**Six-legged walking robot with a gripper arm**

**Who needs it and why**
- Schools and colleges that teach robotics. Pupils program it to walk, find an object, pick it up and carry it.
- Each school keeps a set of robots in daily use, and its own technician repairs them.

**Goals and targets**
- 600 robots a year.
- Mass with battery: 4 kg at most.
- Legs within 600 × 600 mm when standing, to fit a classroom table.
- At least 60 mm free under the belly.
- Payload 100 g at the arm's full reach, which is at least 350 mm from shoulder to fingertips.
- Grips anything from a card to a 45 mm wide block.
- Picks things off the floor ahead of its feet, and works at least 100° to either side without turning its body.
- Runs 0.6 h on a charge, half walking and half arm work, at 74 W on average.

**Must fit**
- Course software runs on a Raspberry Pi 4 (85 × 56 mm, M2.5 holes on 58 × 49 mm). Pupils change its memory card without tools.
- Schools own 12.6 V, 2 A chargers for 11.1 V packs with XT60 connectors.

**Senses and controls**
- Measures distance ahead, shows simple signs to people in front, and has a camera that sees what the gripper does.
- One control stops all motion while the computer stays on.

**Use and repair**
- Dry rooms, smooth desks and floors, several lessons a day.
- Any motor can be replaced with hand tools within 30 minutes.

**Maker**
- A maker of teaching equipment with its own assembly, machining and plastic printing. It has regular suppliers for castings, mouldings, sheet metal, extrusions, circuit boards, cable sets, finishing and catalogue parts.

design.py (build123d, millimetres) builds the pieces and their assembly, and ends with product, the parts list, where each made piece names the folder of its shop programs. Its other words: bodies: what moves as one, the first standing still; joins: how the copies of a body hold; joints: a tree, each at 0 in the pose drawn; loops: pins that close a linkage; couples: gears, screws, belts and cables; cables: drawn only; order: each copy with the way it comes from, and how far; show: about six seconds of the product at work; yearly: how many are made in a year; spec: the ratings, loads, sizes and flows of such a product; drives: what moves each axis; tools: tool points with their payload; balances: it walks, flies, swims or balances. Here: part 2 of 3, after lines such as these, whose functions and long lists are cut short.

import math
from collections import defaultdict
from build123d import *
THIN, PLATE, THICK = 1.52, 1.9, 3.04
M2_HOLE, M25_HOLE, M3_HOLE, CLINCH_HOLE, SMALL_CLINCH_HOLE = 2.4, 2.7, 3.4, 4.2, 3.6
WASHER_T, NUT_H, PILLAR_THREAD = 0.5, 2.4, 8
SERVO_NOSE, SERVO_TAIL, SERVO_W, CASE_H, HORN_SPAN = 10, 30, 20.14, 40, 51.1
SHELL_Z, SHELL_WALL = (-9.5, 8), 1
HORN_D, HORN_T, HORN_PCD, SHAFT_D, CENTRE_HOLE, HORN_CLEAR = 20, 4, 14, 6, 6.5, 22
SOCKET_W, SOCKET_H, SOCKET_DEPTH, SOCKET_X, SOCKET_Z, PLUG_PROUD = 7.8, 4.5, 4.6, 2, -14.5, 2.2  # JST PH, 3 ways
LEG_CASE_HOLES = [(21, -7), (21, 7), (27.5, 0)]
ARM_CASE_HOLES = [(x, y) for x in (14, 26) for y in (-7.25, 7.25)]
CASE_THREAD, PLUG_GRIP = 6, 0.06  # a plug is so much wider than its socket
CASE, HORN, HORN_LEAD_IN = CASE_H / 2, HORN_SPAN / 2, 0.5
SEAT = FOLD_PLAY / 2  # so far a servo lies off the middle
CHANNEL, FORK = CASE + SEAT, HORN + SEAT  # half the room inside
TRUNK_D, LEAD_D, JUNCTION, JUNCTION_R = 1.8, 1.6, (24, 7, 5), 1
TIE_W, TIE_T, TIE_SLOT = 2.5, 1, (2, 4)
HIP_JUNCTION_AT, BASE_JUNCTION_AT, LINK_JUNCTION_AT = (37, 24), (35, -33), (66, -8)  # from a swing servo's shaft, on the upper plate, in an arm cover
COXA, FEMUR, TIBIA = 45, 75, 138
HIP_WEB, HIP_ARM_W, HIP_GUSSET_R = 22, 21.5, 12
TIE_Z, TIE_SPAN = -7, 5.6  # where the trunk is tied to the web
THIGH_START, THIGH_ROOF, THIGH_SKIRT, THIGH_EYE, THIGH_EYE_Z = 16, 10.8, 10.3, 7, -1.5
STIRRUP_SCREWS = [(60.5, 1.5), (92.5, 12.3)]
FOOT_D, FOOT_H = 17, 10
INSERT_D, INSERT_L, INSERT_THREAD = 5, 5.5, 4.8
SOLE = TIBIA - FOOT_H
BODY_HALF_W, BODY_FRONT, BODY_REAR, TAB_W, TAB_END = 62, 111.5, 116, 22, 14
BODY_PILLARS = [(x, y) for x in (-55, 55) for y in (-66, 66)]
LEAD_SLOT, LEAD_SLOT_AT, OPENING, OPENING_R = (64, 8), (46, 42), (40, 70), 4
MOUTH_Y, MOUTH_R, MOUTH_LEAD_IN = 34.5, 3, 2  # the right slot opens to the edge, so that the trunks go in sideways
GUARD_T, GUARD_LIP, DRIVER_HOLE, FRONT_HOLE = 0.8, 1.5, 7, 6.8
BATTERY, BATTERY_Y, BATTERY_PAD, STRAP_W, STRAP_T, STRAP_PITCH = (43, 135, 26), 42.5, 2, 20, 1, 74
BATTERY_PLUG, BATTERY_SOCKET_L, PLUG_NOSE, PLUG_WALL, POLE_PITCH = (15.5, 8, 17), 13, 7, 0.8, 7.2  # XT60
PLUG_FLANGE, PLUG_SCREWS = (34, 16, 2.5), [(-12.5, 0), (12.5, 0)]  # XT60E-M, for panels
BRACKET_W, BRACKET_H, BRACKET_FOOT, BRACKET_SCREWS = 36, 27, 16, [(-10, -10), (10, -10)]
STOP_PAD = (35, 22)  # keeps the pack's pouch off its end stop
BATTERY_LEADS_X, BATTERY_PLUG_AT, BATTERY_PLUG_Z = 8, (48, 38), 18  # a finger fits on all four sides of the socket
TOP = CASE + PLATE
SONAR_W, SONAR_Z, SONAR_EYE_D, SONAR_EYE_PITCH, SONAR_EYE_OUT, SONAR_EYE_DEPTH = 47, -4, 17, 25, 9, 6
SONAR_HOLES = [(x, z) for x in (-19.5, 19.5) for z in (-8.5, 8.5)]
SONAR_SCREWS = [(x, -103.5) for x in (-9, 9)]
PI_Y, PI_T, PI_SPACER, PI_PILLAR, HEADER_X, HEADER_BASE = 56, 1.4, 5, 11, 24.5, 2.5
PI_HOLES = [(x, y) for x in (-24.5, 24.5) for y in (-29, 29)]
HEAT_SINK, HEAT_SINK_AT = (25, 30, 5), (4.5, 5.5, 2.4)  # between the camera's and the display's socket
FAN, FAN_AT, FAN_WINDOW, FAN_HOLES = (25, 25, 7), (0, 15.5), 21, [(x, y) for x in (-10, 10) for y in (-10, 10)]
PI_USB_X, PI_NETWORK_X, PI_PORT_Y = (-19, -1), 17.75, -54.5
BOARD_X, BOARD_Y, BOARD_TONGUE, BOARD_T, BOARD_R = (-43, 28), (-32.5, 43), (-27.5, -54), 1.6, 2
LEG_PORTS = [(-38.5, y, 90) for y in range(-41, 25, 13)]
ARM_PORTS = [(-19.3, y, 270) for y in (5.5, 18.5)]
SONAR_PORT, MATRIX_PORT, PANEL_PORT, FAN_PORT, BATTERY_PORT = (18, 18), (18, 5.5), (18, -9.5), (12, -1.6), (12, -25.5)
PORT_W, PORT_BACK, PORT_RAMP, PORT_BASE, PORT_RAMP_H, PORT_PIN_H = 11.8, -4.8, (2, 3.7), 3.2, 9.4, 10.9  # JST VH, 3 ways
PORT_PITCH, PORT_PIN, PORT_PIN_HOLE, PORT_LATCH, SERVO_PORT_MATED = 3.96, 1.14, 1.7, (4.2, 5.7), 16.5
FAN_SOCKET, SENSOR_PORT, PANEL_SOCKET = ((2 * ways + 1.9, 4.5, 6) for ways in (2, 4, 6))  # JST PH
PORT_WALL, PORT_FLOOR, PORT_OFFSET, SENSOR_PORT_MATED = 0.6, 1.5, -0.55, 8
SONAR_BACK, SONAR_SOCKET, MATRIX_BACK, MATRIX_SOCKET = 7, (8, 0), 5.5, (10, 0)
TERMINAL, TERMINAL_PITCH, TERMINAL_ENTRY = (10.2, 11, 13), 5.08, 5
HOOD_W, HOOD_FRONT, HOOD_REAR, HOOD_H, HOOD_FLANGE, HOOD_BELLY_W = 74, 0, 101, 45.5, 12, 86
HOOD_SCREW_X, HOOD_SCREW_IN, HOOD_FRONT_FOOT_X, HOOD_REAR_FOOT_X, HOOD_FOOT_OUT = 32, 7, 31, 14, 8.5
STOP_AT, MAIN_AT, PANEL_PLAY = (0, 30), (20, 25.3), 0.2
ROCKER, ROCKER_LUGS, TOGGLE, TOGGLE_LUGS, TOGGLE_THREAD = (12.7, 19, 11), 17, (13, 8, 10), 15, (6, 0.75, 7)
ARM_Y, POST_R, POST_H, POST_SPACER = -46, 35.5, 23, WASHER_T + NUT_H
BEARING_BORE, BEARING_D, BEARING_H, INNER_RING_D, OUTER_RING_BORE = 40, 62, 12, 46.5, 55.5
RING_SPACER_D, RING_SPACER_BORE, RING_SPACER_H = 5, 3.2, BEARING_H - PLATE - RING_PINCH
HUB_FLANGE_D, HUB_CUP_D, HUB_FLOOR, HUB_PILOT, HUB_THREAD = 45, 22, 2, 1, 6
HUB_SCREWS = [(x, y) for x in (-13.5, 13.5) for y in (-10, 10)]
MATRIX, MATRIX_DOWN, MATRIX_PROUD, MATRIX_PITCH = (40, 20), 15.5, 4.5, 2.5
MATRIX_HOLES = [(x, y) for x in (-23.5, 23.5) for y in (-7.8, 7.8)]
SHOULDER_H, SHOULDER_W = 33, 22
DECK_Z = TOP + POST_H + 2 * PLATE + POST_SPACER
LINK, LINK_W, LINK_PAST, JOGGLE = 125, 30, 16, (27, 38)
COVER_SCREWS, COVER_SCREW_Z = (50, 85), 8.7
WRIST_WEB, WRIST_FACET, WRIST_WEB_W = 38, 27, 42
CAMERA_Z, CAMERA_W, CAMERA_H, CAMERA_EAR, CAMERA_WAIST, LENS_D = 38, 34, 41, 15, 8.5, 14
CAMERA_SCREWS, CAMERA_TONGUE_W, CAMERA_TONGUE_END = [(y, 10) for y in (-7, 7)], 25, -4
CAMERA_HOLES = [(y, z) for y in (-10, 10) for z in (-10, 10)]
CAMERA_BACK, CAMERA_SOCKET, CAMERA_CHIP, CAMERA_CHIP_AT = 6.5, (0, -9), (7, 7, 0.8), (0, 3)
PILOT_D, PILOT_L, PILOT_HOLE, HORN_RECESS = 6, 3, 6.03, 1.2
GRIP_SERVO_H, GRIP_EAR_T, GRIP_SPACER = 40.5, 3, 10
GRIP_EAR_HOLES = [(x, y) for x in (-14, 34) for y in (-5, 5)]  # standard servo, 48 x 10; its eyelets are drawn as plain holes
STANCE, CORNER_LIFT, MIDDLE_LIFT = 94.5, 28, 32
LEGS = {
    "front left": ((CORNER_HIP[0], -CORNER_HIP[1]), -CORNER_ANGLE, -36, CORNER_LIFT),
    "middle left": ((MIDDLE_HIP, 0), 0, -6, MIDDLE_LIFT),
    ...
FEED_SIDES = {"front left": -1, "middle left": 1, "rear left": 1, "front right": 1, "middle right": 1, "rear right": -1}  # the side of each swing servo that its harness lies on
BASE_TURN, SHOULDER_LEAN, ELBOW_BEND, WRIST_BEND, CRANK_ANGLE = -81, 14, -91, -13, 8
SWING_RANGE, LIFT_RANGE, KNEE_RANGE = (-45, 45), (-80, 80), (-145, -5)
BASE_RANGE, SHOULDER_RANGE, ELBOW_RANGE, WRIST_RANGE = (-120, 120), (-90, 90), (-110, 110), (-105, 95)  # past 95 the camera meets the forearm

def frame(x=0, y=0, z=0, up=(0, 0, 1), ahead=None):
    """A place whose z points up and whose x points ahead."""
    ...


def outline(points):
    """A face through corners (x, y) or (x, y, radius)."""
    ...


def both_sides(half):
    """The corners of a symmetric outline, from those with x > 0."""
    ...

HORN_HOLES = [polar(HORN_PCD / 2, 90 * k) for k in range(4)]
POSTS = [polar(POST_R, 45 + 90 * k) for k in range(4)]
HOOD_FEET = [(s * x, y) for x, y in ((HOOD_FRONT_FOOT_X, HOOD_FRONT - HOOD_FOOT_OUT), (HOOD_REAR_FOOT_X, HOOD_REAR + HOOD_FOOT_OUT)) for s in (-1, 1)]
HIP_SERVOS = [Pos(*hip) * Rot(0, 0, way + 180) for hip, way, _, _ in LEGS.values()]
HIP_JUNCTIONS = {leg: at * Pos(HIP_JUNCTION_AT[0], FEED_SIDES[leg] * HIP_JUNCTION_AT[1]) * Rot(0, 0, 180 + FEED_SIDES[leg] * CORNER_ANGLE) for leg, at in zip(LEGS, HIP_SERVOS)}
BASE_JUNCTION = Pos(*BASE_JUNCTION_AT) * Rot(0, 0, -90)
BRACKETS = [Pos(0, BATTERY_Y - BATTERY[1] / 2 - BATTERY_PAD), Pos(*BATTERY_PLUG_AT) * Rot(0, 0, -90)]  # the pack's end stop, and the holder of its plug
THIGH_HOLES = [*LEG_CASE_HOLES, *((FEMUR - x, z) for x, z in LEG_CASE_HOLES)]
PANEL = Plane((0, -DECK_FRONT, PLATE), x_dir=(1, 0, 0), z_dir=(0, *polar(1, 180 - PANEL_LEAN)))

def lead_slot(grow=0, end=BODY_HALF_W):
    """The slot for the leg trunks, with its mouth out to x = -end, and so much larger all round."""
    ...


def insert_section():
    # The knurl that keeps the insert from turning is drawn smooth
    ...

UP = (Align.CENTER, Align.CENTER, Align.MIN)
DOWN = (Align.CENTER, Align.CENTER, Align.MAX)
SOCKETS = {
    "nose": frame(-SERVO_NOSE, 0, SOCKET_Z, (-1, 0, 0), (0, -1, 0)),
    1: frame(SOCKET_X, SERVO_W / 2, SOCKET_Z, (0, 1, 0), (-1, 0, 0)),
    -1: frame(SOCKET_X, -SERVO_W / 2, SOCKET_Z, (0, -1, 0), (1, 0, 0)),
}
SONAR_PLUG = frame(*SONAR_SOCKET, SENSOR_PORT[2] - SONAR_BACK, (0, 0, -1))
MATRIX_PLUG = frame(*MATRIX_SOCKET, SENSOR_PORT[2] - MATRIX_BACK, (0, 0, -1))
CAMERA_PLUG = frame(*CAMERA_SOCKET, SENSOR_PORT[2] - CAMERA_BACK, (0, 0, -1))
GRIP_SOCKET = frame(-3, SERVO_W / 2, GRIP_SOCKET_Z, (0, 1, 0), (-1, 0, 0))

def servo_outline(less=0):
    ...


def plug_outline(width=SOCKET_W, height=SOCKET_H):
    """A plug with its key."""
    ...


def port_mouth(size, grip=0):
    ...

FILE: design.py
def servo_case(holes):
    """Gear cap and bottom cover; motor, gears, potentiometer and driver lie inside."""
    with BuildPart() as case:
        extrude(servo_outline(), CASE, both=True)
        chamfer(case.edges().group_by(Axis.Z)[0] + case.edges().group_by(Axis.Z)[-1], 0.8)
        add(make_servo_shell(), mode=Mode.SUBTRACT)
        Cylinder(SHAFT_D / 2 + 0.02, CASE_H, mode=Mode.SUBTRACT)
        with Locations((0, 0, CASE - CASE_THREAD / 2), (0, 0, CASE_THREAD / 2 - CASE)), Locations(*holes):
            Cylinder(1, CASE_THREAD, mode=Mode.SUBTRACT)
        add(socket_block(), mode=Mode.SUBTRACT)
    return case.part


def socket_block():
    with BuildPart() as block:
        with Locations(*SOCKETS.values()):
            Box(SOCKET_W + 2 * PORT_WALL, SOCKET_H + 2 * PORT_WALL, SOCKET_DEPTH + PORT_WALL, align=DOWN)
        with Locations((0, 0, SOCKET_Z)):
            Box(11, 11, 1.6)
    return block.part


def make_servo_sockets():
    """A servo's three bus sockets, on their corner of its driver board."""
    with BuildPart() as sockets:
        add(socket_block())
        Cylinder(SHAFT_D / 2 + 0.3, CASE_H, mode=Mode.SUBTRACT)
        for socket in SOCKETS.values():
            extrude(socket * plug_outline(), -SOCKET_DEPTH, mode=Mode.SUBTRACT)
    return sockets.part


def make_leg_servo_case():
    return servo_case(LEG_CASE_HOLES)


def make_arm_servo_case():
    return servo_case(ARM_CASE_HOLES)


def make_servo_shell():
    """The aluminium middle of a servo's case."""
    with BuildPart() as shell:
        extrude(Plane.XY.offset(SHELL_Z[0]) * servo_outline(), SHELL_Z[1] - SHELL_Z[0])
        extrude(servo_outline(SHELL_WALL), CASE, both=True, mode=Mode.SUBTRACT)
    return shell.part


def horn_disc():
    """Its chamfer leads a fork or a bore on."""
    with BuildPart() as disc:
        Cylinder(HORN_D / 2, HORN_T, align=DOWN)
        chamfer(disc.edges().group_by(Axis.Z)[-1], HORN_LEAD_IN)
    return disc.part


def servo_output(sides, sunk_screw):
    """The shaft with its horn on each of these sides."""
    # The drive horn sits on a spline under a centre screw, and the other idles on a stub; all are drawn as one
    with BuildPart() as output:
        Cylinder(SHAFT_D / 2, CASE_H + 1)
        with Locations(*(frame(0, 0, s * HORN, (0, 0, s)) for s in sides)):
            add(horn_disc())
            Cylinder(4.5, HORN - CASE - 0.05, align=DOWN)
            with Locations(*HORN_HOLES):
                Cylinder(1, HORN_T, align=DOWN, mode=Mode.SUBTRACT)
            if sunk_screw:
                Cylinder(3, HORN_RECESS, align=DOWN, mode=Mode.SUBTRACT)
                Box(3, 0.7, 2.2, align=DOWN, mode=Mode.SUBTRACT)
                Box(0.7, 3, 2.2, align=DOWN, mode=Mode.SUBTRACT)
            else:
                Cylinder(1.5, 8, align=DOWN, mode=Mode.SUBTRACT)
    return output.part


def make_leg_servo_output():
    return servo_output((1, -1), True)


def make_arm_servo_output():
    return servo_output((1, -1), False)


def make_base_servo_output():
    return servo_output((1,), True)


GRIP_EAR_Z = -WASHER_T - THICK - GRIP_SPACER


def make_gripper_servo_case():
    """A standard servo with mounting ears; z = 0 is the face of its horn."""
    with BuildPart() as case:
        with Locations(((SERVO_TAIL - SERVO_NOSE) / 2, 0, -GRIP_SERVO_H)):
            Box(SERVO_NOSE + SERVO_TAIL, SERVO_W, GRIP_SERVO_H - 7, align=UP)
        fillet(case.edges(), 1.2)
        with BuildSketch(Plane.XY.offset(GRIP_EAR_Z)):
            with Locations(((SERVO_TAIL - SERVO_NOSE) / 2, 0)):
                RectangleRounded(54.5, 18.5, 1.5)
            with Locations(*GRIP_EAR_HOLES):
                Circle(M3_HOLE / 2, mode=Mode.SUBTRACT)
        extrude(amount=-GRIP_EAR_T)
        with Locations((0, 0, -HORN_T - 1)):
            Cylinder(7, 3, align=DOWN)
            Cylinder(SHAFT_D / 2 + 0.02, 12, align=DOWN, mode=Mode.SUBTRACT)
        extrude(GRIP_SOCKET * plug_outline(), -SOCKET_DEPTH, mode=Mode.SUBTRACT)
    return case.part


def make_gripper_servo_output():
    with BuildPart() as output:
        add(horn_disc())
        Cylinder(4.5, HORN_T + 0.95, align=DOWN)
        Cylinder(SHAFT_D / 2, 16, align=DOWN)
        with Locations(*HORN_HOLES):
            Cylinder(1, HORN_T, align=DOWN, mode=Mode.SUBTRACT)
        Cylinder(PILOT_HOLE / 2, HORN_RECESS, align=DOWN, mode=Mode.SUBTRACT)
        Cylinder(1.5, 8, align=DOWN, mode=Mode.SUBTRACT)
    return output.part


def make_servo_plug():
    with BuildPart() as plug:
        extrude(Plane.XY.offset(-SOCKET_DEPTH) * plug_outline(SOCKET_W + PLUG_GRIP), SOCKET_DEPTH + PLUG_PROUD)
    return plug.part


def board_port(size):
    # Its contacts are not drawn
    with BuildPart() as port:
        Box(*size, align=UP)
        extrude(Plane.XY.offset(PORT_FLOOR) * port_mouth(size), size[2], mode=Mode.SUBTRACT)
    return port.part


def make_servo_port():
    """Three pins on a base, with a ramp for the plug's latch toward +y; the origin lies amid the pins."""
    with BuildPart() as port:
        section = [(PORT_BACK, 0), (PORT_RAMP[1], 0), (PORT_RAMP[1], PORT_RAMP_H - 2), (PORT_RAMP[0] + 0.7, PORT_RAMP_H), (PORT_RAMP[0], PORT_RAMP_H), (PORT_RAMP[0], PORT_BASE), (PORT_BACK, PORT_BASE)]
        extrude(Plane.YZ * outline(section), PORT_W / 2, both=True)
        with Locations((0, 0, PORT_PIN_H)), GridLocations(PORT_PITCH, 0, 3, 1):
            Box(PORT_PIN, PORT_PIN, PORT_PIN_H + BOARD_T + 1.5, align=DOWN)
    return port.part


def make_port_plug():
    """Goes over the pins, with its latch outside the ramp; z = 0 is the foot of its port."""
    # The latch's hook is not drawn
    face, (near, far), top, root = PORT_RAMP[0] - 0.1, PORT_LATCH, SERVO_PORT_MATED, PORT_RAMP_H + 1
    with BuildPart() as plug:
        extrude(Plane.YZ * outline([(PORT_BACK, PORT_BASE), (face, PORT_BASE), (face, top), (PORT_BACK, top)]), PORT_W / 2, both=True)
        extrude(Plane.YZ * outline([(face, root), (near, root), (near, 5), (far, 5), (far, top), (near, top), (near, root + 1.5), (face, root + 1.5)]), 3, both=True)
        with GridLocations(PORT_PITCH, 0, 3, 1):
            Box(PORT_PIN - PLUG_GRIP, PORT_PIN - PLUG_GRIP, PORT_PIN_H + 1, align=UP, mode=Mode.SUBTRACT)
    return plug.part


def small_plug(size):
    """z = 0 is the foot of its port."""
    with BuildPart() as plug:
        extrude(Plane.XY.offset(PORT_FLOOR) * port_mouth(size, PLUG_GRIP), SENSOR_PORT_MATED - PORT_FLOOR)
    return plug.part


def make_battery_terminal():
    """Two ways; the leads enter from -y."""
    with BuildPart() as terminal:
        Box(*TERMINAL, align=UP)
        chamfer(terminal.edges().group_by(Axis.Z)[-1].filter_by(Axis.X), 2)
        with BuildSketch(Plane.XZ), Locations((0, TERMINAL_ENTRY)), GridLocations(TERMINAL_PITCH, 0, 2, 1):
            RectangleRounded(3.2, 3.6, 0.5)
        extrude(amount=TERMINAL[1], mode=Mode.SUBTRACT)
        with Locations((0, 0, TERMINAL[2])), GridLocations(TERMINAL_PITCH, 0, 2, 1):
            Cylinder(1.9, 1.5, align=DOWN, mode=Mode.SUBTRACT)
            Box(0.7, 3.4, 2.3, align=DOWN, mode=Mode.SUBTRACT)
    return terminal.part


def make_bearing_inner_ring():
    with BuildPart() as ring:
        revolve(Plane.XZ * outline([(BEARING_BORE / 2, 0, 0.6), (INNER_RING_D / 2, 0), (INNER_RING_D / 2, BEARING_H), (BEARING_BORE / 2, BEARING_H, 0.6)]), Axis.Z)
    return ring.part


def make_bearing_outer_ring():
    # Balls, cage and shields are drawn as part of this ring
    bore, land, out = INNER_RING_D / 2 + 0.03, OUTER_RING_BORE / 2, BEARING_D / 2
    with BuildPart() as ring:
        revolve(Plane.XZ * outline([(bore, 0.5), (land, 0.5), (land, 0), (out, 0, 0.6), (out, BEARING_H, 0.6), (land, BEARING_H), (land, BEARING_H - 0.5), (bore, BEARING_H - 0.5)]), Axis.Z)
    return ring.part


def make_battery():
    """It slides out at the rear, between the hip servos."""
    with BuildPart() as battery:
        Box(*BATTERY, align=UP)
        fillet(battery.edges(), 2)
    return battery.part


def xt60_outline(less=0, grip=0):
    """XT60: plus lies at the square side, -x, and minus at the bevelled side, +x; the halves meet one way only."""
    x, y, bevel = (BATTERY_PLUG[0] + grip) / 2 - less, BATTERY_PLUG[1] / 2 - less, 2.5 - less / 2
    return outline([(-x, y), (-x, -y), (x - bevel, -y), (x, bevel - y), (x, y - bevel), (x - bevel, y)])


def make_battery_plug():
    """The robot's half, with a flange for two screws; its mouth lies at z = 0."""
    with BuildPart() as plug:
        extrude(xt60_outline(), -BATTERY_PLUG[2])
        with BuildSketch():
            RectangleRounded(*PLUG_FLANGE[:2], 4)
            with Locations(*PLUG_SCREWS):
                Circle(M3_HOLE / 2, mode=Mode.SUBTRACT)
        extrude(amount=-PLUG_FLANGE[2])
        extrude(xt60_outline(PLUG_WALL), -PLUG_NOSE, mode=Mode.SUBTRACT)
    return plug.part


def make_battery_socket():
    """The half on the pack's own leads."""
    with BuildPart() as socket:
        extrude(xt60_outline(), BATTERY_SOCKET_L)
        extrude(xt60_outline(PLUG_WALL, PLUG_GRIP), -PLUG_NOSE)
    return socket.part


def foam_pad(width, length):
    with BuildPart() as pad:
        with BuildSketch():
            RectangleRounded(width, length, 2)
        extrude(amount=-BATTERY_PAD)
    return pad.part


def band(half, low, high, corner, width, t):
    """A strap or tie, through two slots and round what lies on the sheet."""
    # It is drawn as a closed loop, without its lap or head
    with BuildPart() as loop:
        extrude(Plane.XZ * outline(both_sides([(half + t, low - t, t), (half + t, high + t, corner + t)])), width / 2, both=True)
        extrude(Plane.XZ * outline(both_sides([(half, low), (half, high, corner)])), width / 2, both=True, mode=Mode.SUBTRACT)
    return loop.part


def make_battery_strap():
    return band(BATTERY[0] / 2, -BATTERY_PAD - PLATE, BATTERY[2], 2, STRAP_W, STRAP_T)


def make_hip_tie():
    return band(TIE_SPAN / 2, -PLATE, TRUNK_D + 0.1, 0.6, TIE_W, TIE_T)


def make_junction_tie():
    return band(JUNCTION[1] / 2, -PLATE, JUNCTION[2], JUNCTION_R, TIE_W, TIE_T)


def make_thigh_tie():
    """Goes through the thigh's eye, and draws a junction up against the tails of both servos."""
    eye_floor = THIGH_EYE_Z - math.sqrt(THIGH_EYE**2 - TIE_W**2) / 2
    return band((JUNCTION[1] + THIN) / 2, -SERVO_W / 2 - eye_floor, JUNCTION[2], JUNCTION_R, TIE_W, TIE_T)


def make_junction():
    """Moulded over a harness's splice: the trunk enters at -x, and two branches leave at +x, one over the other."""
    with BuildPart() as junction:
        Box(*JUNCTION, align=UP)
        fillet(junction.edges().filter_by(Axis.X), JUNCTION_R)
    return junction.part


def edge_guard(lip, edge, clear):
    """A length of grommet strip in an opening of the upper plate, whose underside is z = 0, from three outlines."""
    with BuildPart() as guard:
        for z in (-GUARD_T, PLATE):
            extrude(Plane.XY.offset(z) * lip, GUARD_T)
        extrude(edge, PLATE)
        extrude(Plane.XY.offset(-GUARD_T) * clear, PLATE + 2 * GUARD_T, mode=Mode.SUBTRACT)
    return guard.part


def make_slot_guard():
    return edge_guard(*(lead_slot(grow, BODY_HALF_W - MOUTH_LEAD_IN) for grow in (GUARD_LIP, 0, -GUARD_T)))


def make_opening_guard():
    return edge_guard(*(outline(both_sides([(OPENING[0] / 2 + grow, s * (OPENING[1] / 2 + grow), OPENING_R + grow) for s in (-1, 1)])) for grow in (GUARD_LIP, 0, -GUARD_T)))


def make_fan():
    """It draws from under the lid's vents, and blows down through the board on the heat sink."""
    # Its rotor is drawn standing, as part of the frame
    with BuildPart() as fan:
        with BuildSketch():
            RectangleRounded(*FAN[:2], 2)
            Circle(FAN[0] / 2 - 0.7, mode=Mode.SUBTRACT)
            with Locations(*FAN_HOLES):
                Circle(M25_HOLE / 2, mode=Mode.SUBTRACT)
        extrude(amount=FAN[2])
        Cylinder(6, FAN[2] - 0.5, align=UP)
        with PolarLocations(0, 2, angular_range=180):
            Box(FAN[0] - 1, 1.2, 1, align=UP)
        with Locations((0, 0, 4)), PolarLocations(8, 7):
            Box(5.6, 6, 0.6, rotation=(40, 0, 0))
    return fan.part


def make_stop_switch():
    """A rocker that snaps into the wall, whose outer face is z = 0."""
    (width, height, depth), catch = ROCKER, -THIN - 0.05
    with BuildPart() as switch:
        Box(*ROCKER, align=DOWN)
        Box(width + 2.3, height + 2, 2, align=UP)
        extrude(Plane.YZ * outline([(-8.3, 2), (8.3, 2), (8.3, 5), (0, 3), (-8.3, 2.2)]), 5, both=True)
        for s in (-1, 1):  # the catches, each on a springy arm
            extrude(Plane.YZ * outline([(s * height / 2, catch), (s * (height / 2 + 0.5), catch), (s * height / 2, 3 - depth)]), 3, both=True)
            with Locations((0, s * (height / 2 - 1.2), 0)):
                Box(width, 1, depth - 1.5, align=DOWN, mode=Mode.SUBTRACT)
        with GridLocations(0, 7, 1, 2):
            Box(4.8, 0.8, ROCKER_LUGS, align=DOWN)
    return switch.part


def make_main_switch():
    """A toggle; z = 0 is its shoulder, on the wall's inner face."""
    with BuildPart() as switch:
        Box(*TOGGLE, align=DOWN)
        Cylinder(TOGGLE_THREAD[0] / 2, TOGGLE_THREAD[2], align=UP)
        with Locations((0, 0, TOGGLE_THREAD[2] - 1)):
            Cone(1.2, 1.4, 11, rotation=(0, 8, 0), align=UP)
        with GridLocations(4.7, 0, 3, 1):
            Box(0.8, 2, TOGGLE_LUGS, align=DOWN)
    return switch.part


def make_sonar():
    """z points forward from the back of its bracket."""
    with BuildPart() as sonar:
        with BuildSketch():
            RectangleRounded(44, 24, 2)
        extrude(amount=-SONAR_BACK)
        extrude(SONAR_PLUG * Pos(0, 0, PORT_FLOOR) * port_mouth(SENSOR_PORT), SENSOR_PORT[2], mode=Mode.SUBTRACT)
        with GridLocations(SONAR_EYE_PITCH, 0, 2, 1):
            Cylinder(SONAR_EYE_D / 2, THIN + SONAR_EYE_OUT - 1, align=UP)
            with Locations((0, 0, THIN + SONAR_EYE_OUT)):
                Cylinder(6.3, SONAR_EYE_DEPTH, align=DOWN, mode=Mode.SUBTRACT)
        with Locations(*SONAR_HOLES):
            Cylinder(1, CASE_THREAD, align=DOWN, mode=Mode.SUBTRACT)
        with Locations((0, 9.5)), GridLocations(2, 0, 4, 1):
            Box(0.8, 2, 1, align=UP)
    return sonar.part


def make_sonar_light_ring():
    return spacer(SONAR_EYE_D - 1, 13, 1)


def make_sonar_cone():
    """The bright resonator on the floor of each eye."""
    with BuildPart() as cone:
        revolve(Plane.XZ * outline([(0, 0), (4.5, 0), (4.5, 1), (1.5, 1), (3.5, 3), (3, 3), (0, 1.5)]), Axis.Z)
    return cone.part


def make_matrix():
    """z points forward from the back of the panel."""
    with BuildPart() as matrix:
        with BuildSketch():
            RectangleRounded(53, 22, 2)
        extrude(amount=-MATRIX_BACK)
        extrude(MATRIX_PLUG * Pos(0, 0, PORT_FLOOR) * port_mouth(SENSOR_PORT), SENSOR_PORT[2], mode=Mode.SUBTRACT)
        Box(*MATRIX, PLATE + MATRIX_PROUD, align=UP)
        with Locations(*MATRIX_HOLES):
            Cylinder(1.25, MATRIX_BACK, align=DOWN, mode=Mode.SUBTRACT)
        with BuildSketch(Plane.XY.offset(PLATE + MATRIX_PROUD)), GridLocations(MATRIX_PITCH, MATRIX_PITCH, 16, 8):
            Rectangle(1.8, 1.8)
        extrude(amount=-0.4, mode=Mode.SUBTRACT)
    return matrix.part


def make_camera():
    """z points forward from the back of its bracket's front."""
    with BuildPart() as camera:
        with BuildSketch():
            RectangleRounded(26, 32, 2)
        extrude(amount=-CAMERA_BACK)
        with Locations(CAMERA_PLUG):
            Box(*SENSOR_PORT, align=UP, mode=Mode.SUBTRACT)
        with Locations((0, 0, -CAMERA_BACK)):  # its chip, and the heads of its own four screws
            with Locations(CAMERA_CHIP_AT):
                Box(*CAMERA_CHIP, align=DOWN)
            with Locations(*CAMERA_HOLES):
                Cone(1, 1.6, 1, align=DOWN)
        revolve(Plane.XZ * outline([(0, 0), (LENS_D / 2 - 1, 0), (LENS_D / 2 - 1, 10), (LENS_D / 2, 10), (LENS_D / 2, 15), (LENS_D / 2 - 2, 16.5), (3.5, 16.5), (3, 15.5), (0, 15.8)]), Axis.Z)
        with Locations(*CAMERA_HOLES):
            Cylinder(1, CASE_THREAD, align=DOWN, mode=Mode.SUBTRACT)
    return camera.part


def make_computer():
    """Board, chips and small sockets; the origin lies amid its four holes."""
    with BuildPart() as computer:
        with BuildSketch():
            with Locations((0, -10)):
                RectangleRounded(56, 85, 3)
            with Locations(*PI_HOLES):
                Circle(M25_HOLE / 2, mode=Mode.SUBTRACT)
        extrude(amount=PI_T)
        for x, y, size in ((4.5, 3, (15, 15, 2.4)), (4.5, -13, (15, 10, 1.2)), (13, 20, (13, 11, 1.6)), (-25, 21.3, (7.5, 9, 3.2)), (-25, 6.5, (7.5, 7, 3)), (-25, -7, (7.5, 7, 3)), (-23, -21.5, (14, 7, 6)), (-16.5, -14, (22.4, 4, 5.5)), (0, 28.5, (22.4, 4, 5.5))):
            with Locations((x, y, PI_T)):
                Box(*size, align=UP)
        with Locations((0, 25)):  # holder with the memory card
            Box(12, 19, 1.4, align=DOWN)
    return computer.part


def make_computer_usb_ports():
    with BuildPart() as ports:
        Box(14.5, 17.5, 16, align=(Align.CENTER, Align.MIN, Align.MIN))
        with Locations((0, 0, 4), (0, 0, 12.3)):  # USB type A
            Box(12, 18, 4.5, mode=Mode.SUBTRACT)
    return ports.part


def make_computer_network_port():
    with BuildPart() as port:
        Box(16, 21, 13.5, align=(Align.CENTER, Align.MIN, Align.MIN))
        with Locations((0, 0, 7)):  # RJ45
            Box(11.8, 28, 8.5, mode=Mode.SUBTRACT)
    return port.part


def make_computer_header():
    with BuildPart() as header:
        Box(5.08, 50.8, HEADER_BASE, align=UP)
        with GridLocations(2.54, 2.54, 2, 20):
            Box(0.64, 0.64, HEADER_BASE + 6, align=UP)
    return header.part


def make_header_socket():
    with BuildPart() as socket:
        Box(5.08, 50.8, PI_PILLAR - HEADER_BASE, align=UP)
        with GridLocations(2.54, 2.54, 2, 20):
            Box(0.64, 0.64, 7, align=UP, mode=Mode.SUBTRACT)
    return socket.part


def make_heat_sink():
    with BuildPart() as sink:
        Box(*HEAT_SINK, align=UP)
        with Locations((0, 0, 1.5)), GridLocations(3, 0, 8, 1):
            Box(2, *HEAT_SINK[1:], align=UP, mode=Mode.SUBTRACT)
    return sink.part


def usb_plug(length):
    """USB type A; z points out of the port."""
    with BuildPart() as plug:
        Box(14.5, 7, length, align=UP)
        fillet(plug.edges().filter_by(Axis.Z), 1.5)
        Box(12 + PLUG_GRIP, 4.5, 9, align=DOWN)
    return plug.part


def make_camera_plug():
    return usb_plug(14)


def make_gamepad_receiver():
    return usb_plug(7)


def make_foot_insert():
    with BuildPart() as insert:
        revolve(Plane.XZ * insert_section(), Axis.Z)
        Cylinder(1.5, INSERT_THREAD, align=UP, mode=Mode.SUBTRACT)
    return insert.part


# ---------------------------------------------------------------- standard parts


def pan_screw(d, length, head_d, head_h):
    """ISO 7045."""
    with BuildPart() as screw:
        revolve(Plane.XZ * outline([(0, -length), (0.38 * d, -length), (d / 2, 0.12 * d - length), (d / 2, 0), (head_d / 2, 0), (head_d / 2, 0.45 * head_h), (0.3 * head_d, head_h), (0, head_h)]), Axis.Z)
        with Locations((0, 0, head_h)), PolarLocations(0, 2, angular_range=180):
            Box(0.5 * head_d, 0.12 * head_d, 0.6 * head_h, align=DOWN, mode=Mode.SUBTRACT)
    return screw.part


def button_screw(length):
    """ISO 7380, M3."""
    with BuildPart() as screw:
        revolve(Plane.XZ * outline([(0, -length), (1.15, -length), (1.5, 0.35 - length), (1.5, 0), (2.85, 0), (2.85, 0.3), (2.3, 1), (1.3, 1.65), (0, 1.65)]), Axis.Z)
        with BuildSketch(Plane.XY.offset(1.65)):
            RegularPolygon(1, 6, major_radius=False)
        extrude(amount=-1.1, mode=Mode.SUBTRACT)
    return screw.part


def hexagon(d, flats, height, collar=0):
    """A nut or a pillar; a long one is tapped from both ends."""
    with BuildPart() as part:
        with BuildSketch():
            RegularPolygon(flats / 2, 6, major_radius=False)
        extrude(amount=height)
        if collar:
            Cylinder(flats / 2 - 0.2, height + collar, align=UP)
        with Locations(frame(), frame(0, 0, height + collar, (0, 0, -1))):
            Cylinder(d / 2, PILLAR_THREAD, align=UP, mode=Mode.SUBTRACT)
    return part.part


def spacer(outside, bore, height):
    with BuildPart() as part:
        Cylinder(outside / 2, height, align=UP)
        Cylinder(bore / 2, height, align=UP, mode=Mode.SUBTRACT)
    return part.part


def make_clinch_nut():
    with BuildPart() as nut:
        Cylinder(3.15, 1.5, align=UP)
        Cylinder(CLINCH_HOLE / 2, 0.9, align=DOWN)
        Cylinder(1.5, 4, mode=Mode.SUBTRACT)
    return nut.part


def make_small_clinch_nut():
    with BuildPart() as nut:
        Cylinder(2.05, 1.65, align=UP)
        Cylinder(SMALL_CLINCH_HOLE / 2 + 0.03, 0.8, align=DOWN)  # its knurl is drawn as a tight shank
        Cylinder(1, 4, mode=Mode.SUBTRACT)
    return nut.part


# ---------------------------------------------------------------- where each copy stands, and in what order it goes in

places, bodies = defaultdict(list), defaultdict(list)
joints, drives, joins, loops, cables = [], [], [], [], []
X, Y, Z = (1, 0, 0), (0, 1, 0), (0, 0, 1)
BELOW = (0, 0, -1)
M2_SCREW, M25_SCREW, LONG_M25_SCREW, M3_SCREW, SHORT_SCREW = (f"Screw {size}, thread lock" for size in ("M2x6", "M2.5x6", "M2.5x12", "M3x6", "M3x5"))


def point(at, *xyz):
    return [round(v, 4) for v in (at * Pos(*xyz or (0, 0, 0))).position]


def way(at, direction):
    return [round(v, 6) for v in (at * Pos(*direction)).position - at.position]


def put(piece, body, *spots):
    """Sets a copy of the piece at each spot, on that body, and gives their names."""
    names = [f"{piece}-{len(places[piece]) + k + 1}" for k in range(len(spots))]
    places[piece] += spots
    bodies[body] += names
    return names


def step(names, at=None, direction=Z, travel=12):
    return {"put": names, "from": way(at, direction), "travel": travel} if at else {"put": names}

def fit(piece, body, at, pattern=((0, 0),), travel=14):
    """One step: a copy at each point of the pattern, going in against the z of that place."""
    return step(put(piece, body, *(at * Pos(*p) for p in pattern)), at, Z, travel)


def group(name, steps, at, direction=Z, travel=60):
    return [{"group": name, "steps": steps}, step(["@" + name], at, direction, travel)]


def side(at, s, half, x=0):
    """The face of a fork or channel on side s, looking out."""
    return at * frame(x, s * half, 0, (0, s, 0), X)


def servo(kind, body, at, moved, horn_at, name, limits, axis, stall, speed):
    """A servo whose case stands on one body and whose horn turns the next; gives its copies, the one with the sockets last."""
    case, output = put(f"{kind} servo case", body, at), put(f"{kind} servo output", moved, horn_at)
    trim = put(f"{kind} servo shell", body, at) + put(f"{kind} servo sockets", body, at) if kind != "Gripper" else []
    joints.append({"name": name, "type": "hinge", "on": body, "moves": moved, "at": point(at), "axis": way(horn_at, axis), "range": [round(v, 2) for v in limits]})
    drives.append({"joint": name, "by": case + output, "rated": stall / 2, "peak": stall, "speed": speed})  # sold by stall torque and idle speed; half the stall is taken as rated
    return output + case + trim


def connect(piece, socket, at, body="body", travel=9):
    """One step: pushes a lead's plug into that socket."""
    pushed = fit(piece, body, at, travel=travel)
    joins.append([*pushed["put"], socket, "press"])  # every plug holds by its contacts and its ramp, and pulls out by hand
    return pushed


def plug(unit, body, socket, steps):
    """Plugs a servo in; gives the end of its lead."""
    steps.append(connect("Servo plug", unit[-1], socket, body))
    return body, socket * Pos(0, 0, PLUG_PROUD)


def junction(body, at, steps):
    """Lays a harness's junction down; gives its copy, and the ends of its trunk and of its lower and upper branch."""
    steps.append(fit("Junction", body, at, travel=10))
    half, middle = JUNCTION[0] / 2, JUNCTION[2] / 2
    ends = [frame(-half, 0, middle, (-1, 0, 0)), *(frame(half, 0, middle + s * TRUNK_D / 2, X) for s in (-1, 1))]
    return *steps[-1]["put"], *((body, at * end) for end in ends)


def tie(piece, body, at, *held):
    """One step: a cable tie or a strap round these copies."""
    names = put(piece, body, at)
    joins.extend([*names, one, "tie"] for one in held)
    return {"put": names, "in_place": "threaded"}


def clinch(sheet, at, pattern, body="body", piece="Clinch nut"):
    nuts = fit(piece, body, at, pattern, 6)
    joins.extend([nut, sheet[0], "press"] for nut in nuts["put"])  # the sheet flows into the nut's groove, which is not drawn
    return nuts


def along(body, at, *points, s=1):
    """A lead's stations; s = -1 mirrors them in y."""
    return [(body, Vector(point(at, x, s * y, z))) for x, y, z in points]


def lead(start, stations, end, d=LEAD_D, finish="black rubber"):
    """A cable between two (body, place) ends, each left along its z, on a smooth run through the stations."""
    run = [(start[0], start[1].position), *stations, (end[0], end[1].position)]
    legs = [b[1] - a[1] for a, b in zip(run, run[1:])]
    ways = [Vector(way(start[1], Z)), *((a / a.length**2 + b / b.length**2).normalized() for a, b in zip(legs, legs[1:])), Vector(way(end[1], BELOW))]
    through = [(*run[0], ways[0])]
    for (body, p), u, v, chord in zip(run[1:], ways, ways[1:], legs):
        if u.get_angle(v) > 45:  # a sharp turn gets a point amid its arc
            pull = chord.length / math.cos(math.radians(u.get_angle(v)) / 4) ** 2
            through.append((body, p - chord / 2 + (u - v) * pull / 8, (chord * 6 - (u + v) * pull).normalized()))
        through.append((body, p, v))
    cables.append({"d": d, "finish": finish, "through": [[body, [round(v, 2) for v in p], [round(v, 3) for v in w]] for body, p, w in through]})


def less(limits, drawn):
    return [v - drawn for v in limits]


def knee_for(lift):
    """The knee's angle that sets the foot on the floor."""
    ball = FOOT_D / 2
    return -lift - math.degrees(math.asin((STANCE - SEAT + FEMUR * math.sin(math.radians(lift)) - ball) / (TIBIA - ball)))


BODY = Pos(0, 0, STANCE)
ON_TOP, UNDER_TOP, UNDER_BELLY = BODY * Pos(0, 0, TOP), BODY * Pos(0, 0, CASE), BODY * Pos(0, 0, -TOP)
COMPUTER = ON_TOP * Pos(0, PI_Y, PI_SPACER)
BOARD = COMPUTER * Pos(0, 0, PI_T + PI_PILLAR)


def under(at):
    """Looking down from that face; x stays, y is mirrored."""
    return at * frame(up=BELOW)


def mirrored(pattern):
    return [(x, -y) for x, y in pattern]


ON_BOARD = BOARD * Pos(0, 0, BOARD_T)
SERVO_PORTS = [ON_BOARD * Pos(x, y) * Rot(0, 0, turn) for x, y, turn in LEG_PORTS + ARM_PORTS]
*SENSOR_PORTS, panel_port_at, fan_port_at = (ON_BOARD * Pos(*xy) * Rot(0, 0, 90) * Pos(0, PORT_OFFSET) for xy in (SONAR_PORT, MATRIX_PORT, PANEL_PORT, FAN_PORT))


def tail(port, mated):
    """Where a lead leaves the plug in that port."""
    return "body", port * Pos(0, 0, mated)


lower_plate = put("Lower plate", "body", UNDER_BELLY)
order, leg_steps = [step(lower_plate)], []

# Each leg's port, and its trunk's way from the slot to its junction. Those of the left legs lie on the floor and pass ahead of the pack, clear of the driver's holes
LEG_TRUNKS = {
    "front right": (0, [(-45, 14.5, 26), (-45.5, 12, 14), (-47, -7, -8), (-47, -30.5, -18), (-44, -58, -18)]),
    "front left": (1, [(-45.5, 27, 26.5), (-45, 24, 14), (-41.5, 3.5, -10.5), (-41.5, -26.5, -18.5), (-40.5, -46.5, -18.5), (-30, -59, -18.5), (0, -59, -18.5), (33, -59, -18.5)]),
    "middle left": (2, [(-45.5, 41, 26.5), (-43, 36, 13), (-37, 16, -10.5), (-36.5, -17, -18), (-36, -43, -18.5), (-25, -53.5, -18.5), (0, -53.5, -18.5), (18, -52, -19), (29.5, -41, -18.5)]),
    "middle right": (3, [(-45.5, 53, 26.5), (-45, 53, 13), (-34, 50, -4), (-31, 41, -14.5)]),
    "rear left": (4, [(-46, 62, 26), (-43, 60, 13), (-31, 35, 2), (-31, 2, -16), (-32, -21, -18.5), (-30, -39, -19), (-19.5, -48, -18.5), (0, -48, -18.5), (17, -46, -19), (29, -33, -18.5), (32, -19, -18.5), (27, 12, -19), (26.5, 36, -18.5), (26, 55, -18.5), (33, 60, -18.5), (38.5, 62.5, -18)]),
    "rear right": (5, [(-45, 70, 26), (-45, 68, 13), (-43.5, 59, -3), (-44, 58.5, -10.5)]),
}

# The trunk flexes only between ties, never at a plug. It bows beside the swing servo on its way to the tie on the hip's web, and arches before the lift servo's nose on its way to the thigh's junction.
# At the ends of the swing's and the lift's range, each of these runs has 10 or more to spare
ON_WEB = HIP_WEB - TRUNK_D / 2 - 0.1
THROUGH_TIE = [(ON_WEB, 0, TIE_Z + TIE_W), (ON_WEB, 0, TIE_Z), (ON_WEB, 0, TIE_Z - TIE_W)]
SWING_BOW, SWING_ARCH = [(20.5, 13.5, -13), (17, 16, -10.5), (9.5, 27, -10.5), (-3.5, 27, -12)], [(16.5, 17, -1.5), (17, 11.5, 3), (18.5, 4, 3.5)]
LIFT_ARCH, LIFT_RUN = [(17.5, 4, -18), (20.5, 16, -20.5), (26.5, 17.5, -13), (29.5, 9.5, -8.5), (32, 3.5, -10)], [(-2, 4, -14), (12, 11, -12.5), (19, 16, -12.5)]
SWING_LEAD = [(22.5, 13.5, -19), (12.5, 18, -18.5), (5.5, 18, -16)]
LIFT_LEAD = [(56, 10, -15.5), (51, 3, -18.5), (34, 4, -21), (18, 8, -19.5), (6.5, 13, -19)]
KNEE_LEAD = [(62, 15, -15), (78, 14, -15), (90.5, 14, -12.5), (93, 14.5, -4.5)]

for (leg, (hip_at, mount, swing, lift)), swing_servo in zip(LEGS.items(), HIP_SERVOS):
    hip, thigh, shin = (f"{leg} {link}" for link in ("hip", "thigh", "shin"))
    rear = 1 if hip_at[0] > 0 else -1  # the side of the leg that faces the rear; the drive horns face forward
    knee = knee_for(lift)
    hip_frame = BODY * Pos(*hip_at, -SEAT) * Rot(0, 0, swing)
    thigh_frame = hip_frame * Pos(COXA, 0, 0) * Rot(0, -lift, 0)
    shin_frame = thigh_frame * Pos(FEMUR, 0, 0) * Rot(0, -knee, 0)
    swing_at, lift_at, knee_at = BODY * swing_servo, side(thigh_frame, -rear, SEAT), thigh_frame * frame(FEMUR, -rear * SEAT, 0, (0, -rear, 0), (-1, 0, 0))
    swing_unit = servo("Leg", "body", swing_at, hip, hip_frame * Pos(0, 0, SEAT), f"{leg} swing", less(SWING_RANGE, swing - mount), Z, 2.0, 330)
    lift_unit = servo("Leg", thigh, lift_at, hip, side(hip_frame, -rear, SEAT, COXA), f"{leg} lift", less(LIFT_RANGE, lift), (0, 0, rear), 2.0, 330)
    joints[-1].update(on=hip, moves=thigh)
    knee_unit = servo("Leg", thigh, knee_at, shin, side(shin_frame, -rear, SEAT), f"{leg} knee", less(KNEE_RANGE, knee), (0, 0, rear), 2.0, 330)

    # The harness is laid while the body is open; its port plug hangs out at the right side, and its outer end at the hip
    order += [step(swing_unit, BODY, Z, 60), fit(M2_SCREW, "body", under(UNDER_BELLY * swing_servo), LEG_CASE_HOLES)]
    feed, junction_at = FEED_SIDES[leg], UNDER_BELLY * Pos(0, 0, PLATE) * HIP_JUNCTIONS[leg]
    hip_junction, from_port, to_swing, to_thigh = junction("body", junction_at, order)
    order.append(tie("Junction tie", "body", junction_at * Rot(0, 0, 90), hip_junction, *lower_plate))
    swing_in = plug(swing_unit, "body", swing_at * SOCKETS[feed], order)

    foot_at = shin_frame * frame(SOLE, 0, 0, X)
    foot = put("Foot", shin, foot_at) + put("Foot insert", shin, foot_at)
    joins.append([*foot, "overmould"])
    stirrup = put("Stirrup", shin, shin_frame)
    shin_steps = [step(stirrup), *(clinch(stirrup, side(shin_frame, -s, THIN - HORN), [(x, s * z) for x, z in STIRRUP_SCREWS], shin, "Small clinch nut") for s in (-1, 1))]
    shin_steps += [*group(f"{leg} foot", [step(foot[1:]), step(foot[:1], foot_at, Z, 15)], foot_at, Z, 15), fit(SHORT_SCREW, shin, shin_frame * frame(SOLE - THIN, 0, 0, (-1, 0, 0)), travel=10), step(put("Shin", shin, shin_frame), shin_frame, Z, 45)]
    shin_steps += [fit(M2_SCREW, shin, side(shin_frame, s, FORK + THIN), [(x, -s * z) for x, z in STIRRUP_SCREWS]) for s in (-1, 1)]

    channel = put("Thigh", thigh, thigh_frame)
    steps = [step(channel), step(lift_unit, thigh_frame, BELOW, 30), step(knee_unit, thigh_frame, BELOW, 30)]
    steps += [fit(M2_SCREW, thigh, side(thigh_frame, s, CHANNEL + THIN), THIGH_HOLES) for s in (-1, 1)]
    cross = put("Hip cross", hip, hip_frame)
    steps.append(step(cross, hip_frame, (-1, 0, 0), 40))
    steps += [fit(M2_SCREW, hip, side(hip_frame, s, FORK + PLATE, COXA), HORN_HOLES) for s in (-1, 1)]
    steps += group(shin, shin_steps, thigh_frame, X, 60)
    steps += [fit(M2_SCREW, shin, side(shin_frame, s, FORK + THIN), HORN_HOLES) for s in (-1, 1)]
    leg_steps += group(f"{leg} leg", steps, hip_frame, X, 70)
    leg_steps += [fit(M2_SCREW, hip, hip_frame * frame(0, 0, s * (FORK + PLATE), (0, 0, s)), HORN_HOLES) for s in (1, -1)]
    leg_steps.append(tie("Hip tie", hip, hip_frame * frame(HIP_WEB, 0, TIE_Z, (-1, 0, 0)), *cross))
    junction_at = under(thigh_frame * Pos(FEMUR / 2, rear * (CHANNEL - JUNCTION[1] / 2), -SERVO_W / 2))
    thigh_junction, from_hip, to_knee, to_lift = junction(thigh, junction_at, leg_steps)
    leg_steps.append(tie("Thigh tie", thigh, junction_at * Pos(0, -rear * THIN / 2) * Rot(0, 0, 90), thigh_junction, *channel))
    lift_in, knee_in = plug(lift_unit, thigh, lift_at * SOCKETS[-rear], leg_steps), plug(knee_unit, thigh, knee_at * SOCKETS["nose"], leg_steps)

    number, stations = LEG_TRUNKS[leg]
    over = along("body", SERVO_PORTS[number] * Pos(0, 0, SERVO_PORT_MATED), (-0.5, 5.5, 7), (-0.5, 15, 0.5), (0, 12.5, -11.5))
    lead(tail(SERVO_PORTS[number], SERVO_PORT_MATED), over + along("body", BODY, *stations), from_port, TRUNK_D)
    stations = along("body", swing_at, *SWING_BOW, s=feed) + along(hip, hip_frame, *SWING_ARCH, *THROUGH_TIE, s=-feed)
    lead(to_thigh, stations + along(hip, hip_frame, *LIFT_ARCH, s=rear) + along(thigh, thigh_frame, *LIFT_RUN, s=rear), from_hip, TRUNK_D)
    lead(to_swing, along("body", swing_at, *SWING_LEAD, s=feed), swing_in)
    lead(to_lift, along(thigh, thigh_frame, *LIFT_LEAD, s=rear), lift_in)
    lead(to_knee, along(thigh, thigh_frame, *KNEE_LEAD, s=rear), knee_in)

order += [fit("Body pillar", "body", UNDER_BELLY * Pos(0, 0, PLATE), BODY_PILLARS, 50), fit(M3_SCREW, "body", under(UNDER_BELLY), BODY_PILLARS)]
battery_at = BODY * Pos(0, BATTERY_Y, BATTERY_PAD - CASE)
for name, place in zip(("end stop", "plug holder"), BRACKETS):
    at = BODY * Pos(0, 0, -CASE) * place
    bracket = put("Battery bracket", "body", at)
    steps = [step(bracket), clinch(bracket, at * Pos(0, 0, PLATE), BRACKET_SCREWS)]
    if name == "plug holder":
        battery_plug_at = side(at * Pos(0, 0, BATTERY_PLUG_Z), 1, PLUG_FLANGE[2])
        steps += [clinch(bracket, side(at * Pos(0, 0, BATTERY_PLUG_Z), -1, PLATE), PLUG_SCREWS), fit("Battery plug", "body", battery_plug_at, travel=35), fit(M3_SCREW, "body", battery_plug_at, PLUG_SCREWS)]
    else:
        steps.append(fit("Stop pad", "body", side(at * Pos(0, 0, BRACKET_H - STOP_PAD[1] / 2), 1, BATTERY_PAD)))
    order += [*group(name, steps, BODY, Z, 45), fit(M3_SCREW, "body", under(UNDER_BELLY * place), mirrored(BRACKET_SCREWS))]
order.append(fit("Battery pad", "body", battery_at, travel=55))
order += [tie("Battery strap", "body", battery_at * Pos(0, s * STRAP_PITCH / 2), "Battery-1") for s in (-1, 1)]  # threaded through the lower plate while the body is open, and drawn tight under the belly
joins += [["Battery pad-1", "Lower plate-1", "glue"], ["Stop pad-1", "Battery bracket-1", "glue"], ["Battery socket-1", "Battery plug-1", "press"]]

# The upper plate with sonar, pillars and computer
sonar_at = BODY * frame(0, -BODY_FRONT, SONAR_Z, (0, -1, 0), X)
sonar_bracket = put("Sonar bracket", "body", BODY)
sonar = put("Sonar", "body", sonar_at) + put("Sonar light ring", "body", *(sonar_at * Pos(s * SONAR_EYE_PITCH / 2, 0, THIN + SONAR_EYE_OUT - 1) for s in (-1, 1)))
sonar += put("Sonar cone", "body", *(sonar_at * Pos(s * SONAR_EYE_PITCH / 2, 0, THIN + SONAR_EYE_OUT - SONAR_EYE_DEPTH) for s in (-1, 1)))
sonar_steps = [step(sonar_bracket), clinch(sonar_bracket, under(UNDER_TOP * Pos(0, 0, -THIN)), mirrored(SONAR_SCREWS)), step(sonar, sonar_at, BELOW, 30), fit(M2_SCREW, "body", sonar_at * Pos(0, 0, THIN), SONAR_HOLES, 20), connect("Sensor plug", sonar[0], sonar_at * SONAR_PLUG)]
upper_plate = put("Upper plate", "body", UNDER_TOP)
steps = [step(upper_plate), clinch(upper_plate, under(UNDER_TOP), mirrored(HOOD_FEET)), *group("sonar", sonar_steps, BODY, BELOW, 20), fit(M3_SCREW, "body", ON_TOP, SONAR_SCREWS)]
for piece, at in (("Slot guard", UNDER_TOP), ("Opening guard", UNDER_TOP * Pos(0, ARM_Y))):
    steps.append({"put": put(piece, "body", at), "in_place": "threaded"})
on_computer = COMPUTER * Pos(0, 0, PI_T)
computer = put("Computer", "body", COMPUTER) + put("Computer USB ports", "body", *(on_computer * Pos(x, PI_PORT_Y) for x in PI_USB_X))
computer += put("Computer network port", "body", on_computer * Pos(PI_NETWORK_X, PI_PORT_Y)) + put("Computer header", "body", on_computer * Pos(HEADER_X, 0))
steps += [fit("Computer spacer", "body", ON_TOP * Pos(0, PI_Y), PI_HOLES), step(computer, BODY, Z, 35), fit("Heat sink", "body", on_computer * Pos(*HEAT_SINK_AT), travel=25)]
steps += [fit("Board pillar", "body", on_computer, PI_HOLES, 25), fit(LONG_M25_SCREW, "body", under(UNDER_TOP * Pos(0, PI_Y)), PI_HOLES, 20)]
board_steps = [step(put("Expansion board", "body", BOARD)), step(put("Header socket", "body", on_computer * Pos(HEADER_X, 0, HEADER_BASE)), BODY, BELOW)]
servo_ports, sensor_ports, panel_port, fan_port = put("Servo port", "body", *SERVO_PORTS), put("Sensor port", "body", *SENSOR_PORTS), put("Panel port", "body", panel_port_at), put("Fan port", "body", fan_port_at)
ports = servo_ports + sensor_ports + panel_port + fan_port + put("Battery terminal", "body", ON_BOARD * Pos(*BATTERY_PORT))
*leg_plugs, base_plug, arm_plug = (connect("Port plug", port, at, travel=18) for port, at in zip(servo_ports, SERVO_PORTS))
sonar_plug, matrix_plug = (connect("Sensor plug", port, at) for port, at in zip(sensor_ports, SENSOR_PORTS))
fan_at = ON_BOARD * Pos(*FAN_AT)
board_steps += [step(ports, BODY, Z, 15), fit(LONG_M25_SCREW, "body", under(BOARD * Pos(*FAN_AT)), FAN_HOLES, 22), fit("Fan", "body", fan_at), fit("Nut M2.5, thread lock", "body", fan_at * Pos(0, 0, FAN[2]), FAN_HOLES)]
steps += [*group("board", board_steps, BODY, Z, 25), fit(M25_SCREW, "body", ON_BOARD, PI_HOLES, 30), connect("Fan plug", *fan_port, fan_port_at), sonar_plug, base_plug]
base_junction, base_trunk, to_base, to_shoulder = junction("body", ON_TOP * BASE_JUNCTION, steps)
steps.append(tie("Junction tie", "body", ON_TOP * BASE_JUNCTION * Rot(0, 0, 90), base_junction, *upper_plate))
joins += [[port, "Expansion board-1", "solder"] for port in ports] + [[socket, computer[0], "solder"] for socket in computer[1:]]
joins += [["Heat sink-1", "Computer-1", "glue"], ["Header socket-1", "Expansion board-1", "solder"]]
receiver_at, camera_plug_at = (on_computer * frame(x, PI_PORT_Y, 12.3, (0, -1, 0), X) for x in PI_USB_X)
steps += [connect("Gamepad receiver", computer[1], receiver_at, travel=10), connect("Camera plug", computer[2], camera_plug_at, travel=12)]  # the camera's lead waits on this plug until the hand is on
order += [*group("upper plate", steps, BODY, Z, 70), *(fit(M2_SCREW, "body", ON_TOP * at, LEG_CASE_HOLES) for at in HIP_SERVOS), fit(M3_SCREW, "body", ON_TOP, BODY_PILLARS)]
order += [*leg_plugs, *leg_steps]  # each trunk goes into the slot by its mouth, and then its plug into the board

# The hood, with the stop switch and the main switch on its rear wall
hood_steps, rear_at = [], ON_TOP * Pos(0, HOOD_REAR) * Rot(0, 0, 180)
stop_at, main_at = (rear_at * frame(x, -THIN, z, (0, -1, 0), X) for x, z in (STOP_AT, MAIN_AT))
controls = [fit("Stop switch", "body", stop_at, travel=30), step(put("Main switch", "body", main_at * Pos(0, 0, -THIN)), main_at, BELOW, 35), fit("Switch nut", "body", main_at, travel=25)]
joins.append(["Stop switch-1", "Hood rear-1", "snap"])
for piece, at, fittings in (("Hood front", ON_TOP * Pos(0, HOOD_FRONT), []), ("Hood rear", rear_at, controls)):
    wall = put(piece, "body", at)
    nuts = clinch(wall, under(at * Pos(0, HOOD_SCREW_IN, HOOD_H - THIN)), [(-HOOD_SCREW_X, 0), (HOOD_SCREW_X, 0)])
    hood_steps += group(piece.lower(), [step(wall), nuts, *fittings], BODY, Z, 60)
order += [*hood_steps, fit(M3_SCREW, "body", ON_TOP * Pos(0, 0, THIN), HOOD_FEET, 55), connect("Panel plug", *panel_port, panel_port_at)]

# The turntable is built aside on its four long screws, which line up each layer; nuts keep the bearing's stack together
axis_at = BODY * Pos(0, ARM_Y)
plate_at, deck_at = axis_at * Pos(0, 0, TOP + POST_H), axis_at * Pos(0, 0, DECK_Z)
base_at, turn = plate_at * Pos(0, 0, -CASE) * Rot(0, 0, -90), Rot(0, 0, BASE_TURN - 90)
base_unit = servo("Base", "body", base_at, "turret", plate_at * Pos(0, 0, -CASE) * turn, "arm base", less(BASE_RANGE, BASE_TURN), Z, 2.0, 300)
hub_at, bearing_at = plate_at * Pos(0, 0, HORN - CASE) * turn, deck_at
steps = [step(put("Servo plate", "body", plate_at)), step(base_unit, BODY, BELOW, 20), fit(M2_SCREW, "body", base_at * Pos(0, 0, CASE + PLATE), ARM_CASE_HOLES)]
steps += [fit("Hub", "turret", hub_at), fit(M2_SCREW, "turret", hub_at * Pos(0, 0, HUB_FLOOR), HORN_HOLES, 22)]
matrix_at = deck_at * PANEL.location * Pos(0, -MATRIX_DOWN, -PLATE)
deck_steps = [step(put("Deck", "body", deck_at)), step(put("Matrix", "body", matrix_at), matrix_at, BELOW, 25), fit(M25_SCREW, "body", matrix_at * Pos(0, 0, PLATE), MATRIX_HOLES), connect("Sensor plug", "Matrix-1", matrix_at * MATRIX_PLUG)]
ring_at, seat_at = bearing_at * Pos(0, 0, BEARING_H), deck_at * Pos(0, 0, -PLATE)
stack = [step(put("Clamp ring", "body", ring_at)), fit("Screw M3x25, thread lock", "body", ring_at * Pos(0, 0, THIN), POSTS, 32), fit("Ring spacer", "body", under(deck_at * Pos(0, 0, PLATE + RING_SPACER_H)), POSTS, 30)]
stack += [*group("deck", deck_steps, BODY, BELOW, 25), step(put("Turntable bearing outer ring", "body", bearing_at) + put("Turntable bearing inner ring", "turret", bearing_at), BODY, BELOW, 45)]
stack += [step(put("Seat ring", "body", seat_at), BODY, BELOW, 35), fit("Washer", "body", under(seat_at), POSTS, 35), fit("Nut M3", "body", under(seat_at * Pos(0, 0, -WASHER_T)), POSTS, 35)]
stack += [*group("base drive", steps, BODY, BELOW, 45), fit("Turntable pillar", "body", under(plate_at), POSTS, 45)]
order += [*group("turntable", stack, BODY, Z, 70), fit(M3_SCREW, "body", under(UNDER_TOP * Pos(0, ARM_Y)), POSTS, 55), matrix_plug]
base_in = plug(base_unit, "body", base_at * SOCKETS[1], order)

# The arm
turret_frame = ring_at * turn * Pos(0, 0, SHOULDER_H)
upper_frame = turret_frame * Rot(0, -90 - SHOULDER_LEAN, 0)
fore_frame = upper_frame * Pos(LINK, SEAT, 0) * Rot(0, -ELBOW_BEND, 0)
hand_frame = fore_frame * Pos(LINK, SEAT, 0) * Rot(0, -WRIST_BEND, 0)
shoulder_at = turret_frame * frame(0, -SEAT, 0, (0, -1, 0), BELOW)
shoulder_unit = servo("Shoulder", "turret", shoulder_at, "upper arm", side(upper_frame, -1, SEAT), "shoulder", less(SHOULDER_RANGE, SHOULDER_LEAN), Z, 3.4, 300)
order += [fit("Shoulder bracket", "turret", ring_at * turn), fit(M3_SCREW, "turret", ring_at * turn * Pos(0, 0, THIN), HUB_SCREWS, 32), step(shoulder_unit, BODY, Z, 35)]
order += [fit(M2_SCREW, "turret", shoulder_at * frame(0, 0, s * (CHANNEL + THIN) - SEAT, (0, 0, s)), ARM_CASE_HOLES, 26) for s in (-1, 1)]
shoulder_in = plug(shoulder_unit, "turret", shoulder_at * SOCKETS[-1], order)


def horn_screws(body, at):
    """Four screws and the centre screw on each side of an arm joint."""
    return [one for s in (-1, 1) for one in (fit(M2_SCREW, body, side(at, s, FORK + THIN), HORN_HOLES), fit("Horn centre screw, thread lock", body, side(at, s, HORN - s * SEAT)))]


# Both links are built side by side on the arm's harness. Each has a junction stuck inside one cover, which goes on over the leads
link_steps, link_ends = [], []
for link, at, moved, moved_at, joint, limits, carrier, inlet in (
        ("upper arm", upper_frame, "forearm", fore_frame, "elbow", less(ELBOW_RANGE, ELBOW_BEND), "upper", -1),
        ("forearm", fore_frame, "hand", hand_frame, "wrist", less(WRIST_RANGE, WRIST_BEND), "lower", "nose")):
    case_at = at * frame(LINK, 0, 0, (0, -1, 0), (-1, 0, 0))
    unit = servo("Arm", link, case_at, moved, side(moved_at, -1, SEAT), joint, limits, Z, 1.7, 300)
    steps = [step(unit)]
    for s, turned in ((1, at), (-1, at * Rot(180, 0, 0))):
        steps += [step(put("Arm plate", link, turned), turned, Y, 20), fit(M2_SCREW, link, side(at, s, CASE + THIN), [(LINK - x, z) for x, z in ARM_CASE_HOLES], 16)]
        for name, flipped in (("upper", at), ("lower", at * Rot(180, 0, 0))) if s > 0 else ():  # the covers go on the first plate, and the second closes the link
            cover = put("Arm cover", link, flipped)
            fittings = [clinch(cover, side(flipped, -k, THIN - CASE), [(x, k * COVER_SCREW_Z) for x in COVER_SCREWS], link) for k in (-1, 1)]
            if name == carrier:
                link_junction, *ends = junction(link, under(flipped * Pos(*LINK_JUNCTION_AT, LINK_W / 2 - THIN)), fittings)
                joins.append([link_junction, *cover, "glue"])
            steps += group(f"{link}'s {name} cover", [step(cover), *fittings], flipped, Z, 20)
        steps.append(fit("Cover screw, thread lock", link, side(at, s, CASE + THIN), [(x, z) for x in COVER_SCREWS for z in (-COVER_SCREW_Z, COVER_SCREW_Z)], 16))
    link_ends.append([*ends, plug(unit, link, case_at * SOCKETS[inlet], steps)])
    link_steps.append(steps)
(arm_trunk, to_forearm, to_elbow, elbow_in), (from_upper_arm, to_gripper, to_wrist, wrist_in) = link_ends
steps = [*link_steps[0], *group("forearm", link_steps[1], fore_frame, X, 45), *horn_screws("forearm", fore_frame)]
order += [*group("arm", steps, upper_frame, X, 45), *horn_screws("upper arm", upper_frame), arm_plug]

# The hand: wrist bracket, camera and gripper
camera_bracket_at = hand_frame * Pos(WRIST_WEB - THIN, 0, 0)
camera_at = camera_bracket_at * frame(-PLATE, 0, CAMERA_Z, X, Y)
camera_bracket = put("Camera bracket", "hand", camera_bracket_at)
camera_steps = [step(camera_bracket), clinch(camera_bracket, camera_bracket_at * frame(-PLATE, 0, 0, (-1, 0, 0), (0, -1, 0)), CAMERA_SCREWS, "hand")]
camera = put("Camera", "hand", camera_at) + put("Camera socket", "hand", camera_at * CAMERA_PLUG)
camera_steps += [step(camera, camera_at, BELOW, 35), fit(M2_SCREW, "hand", camera_at * Pos(0, 0, PLATE), CAMERA_HOLES, 24)]
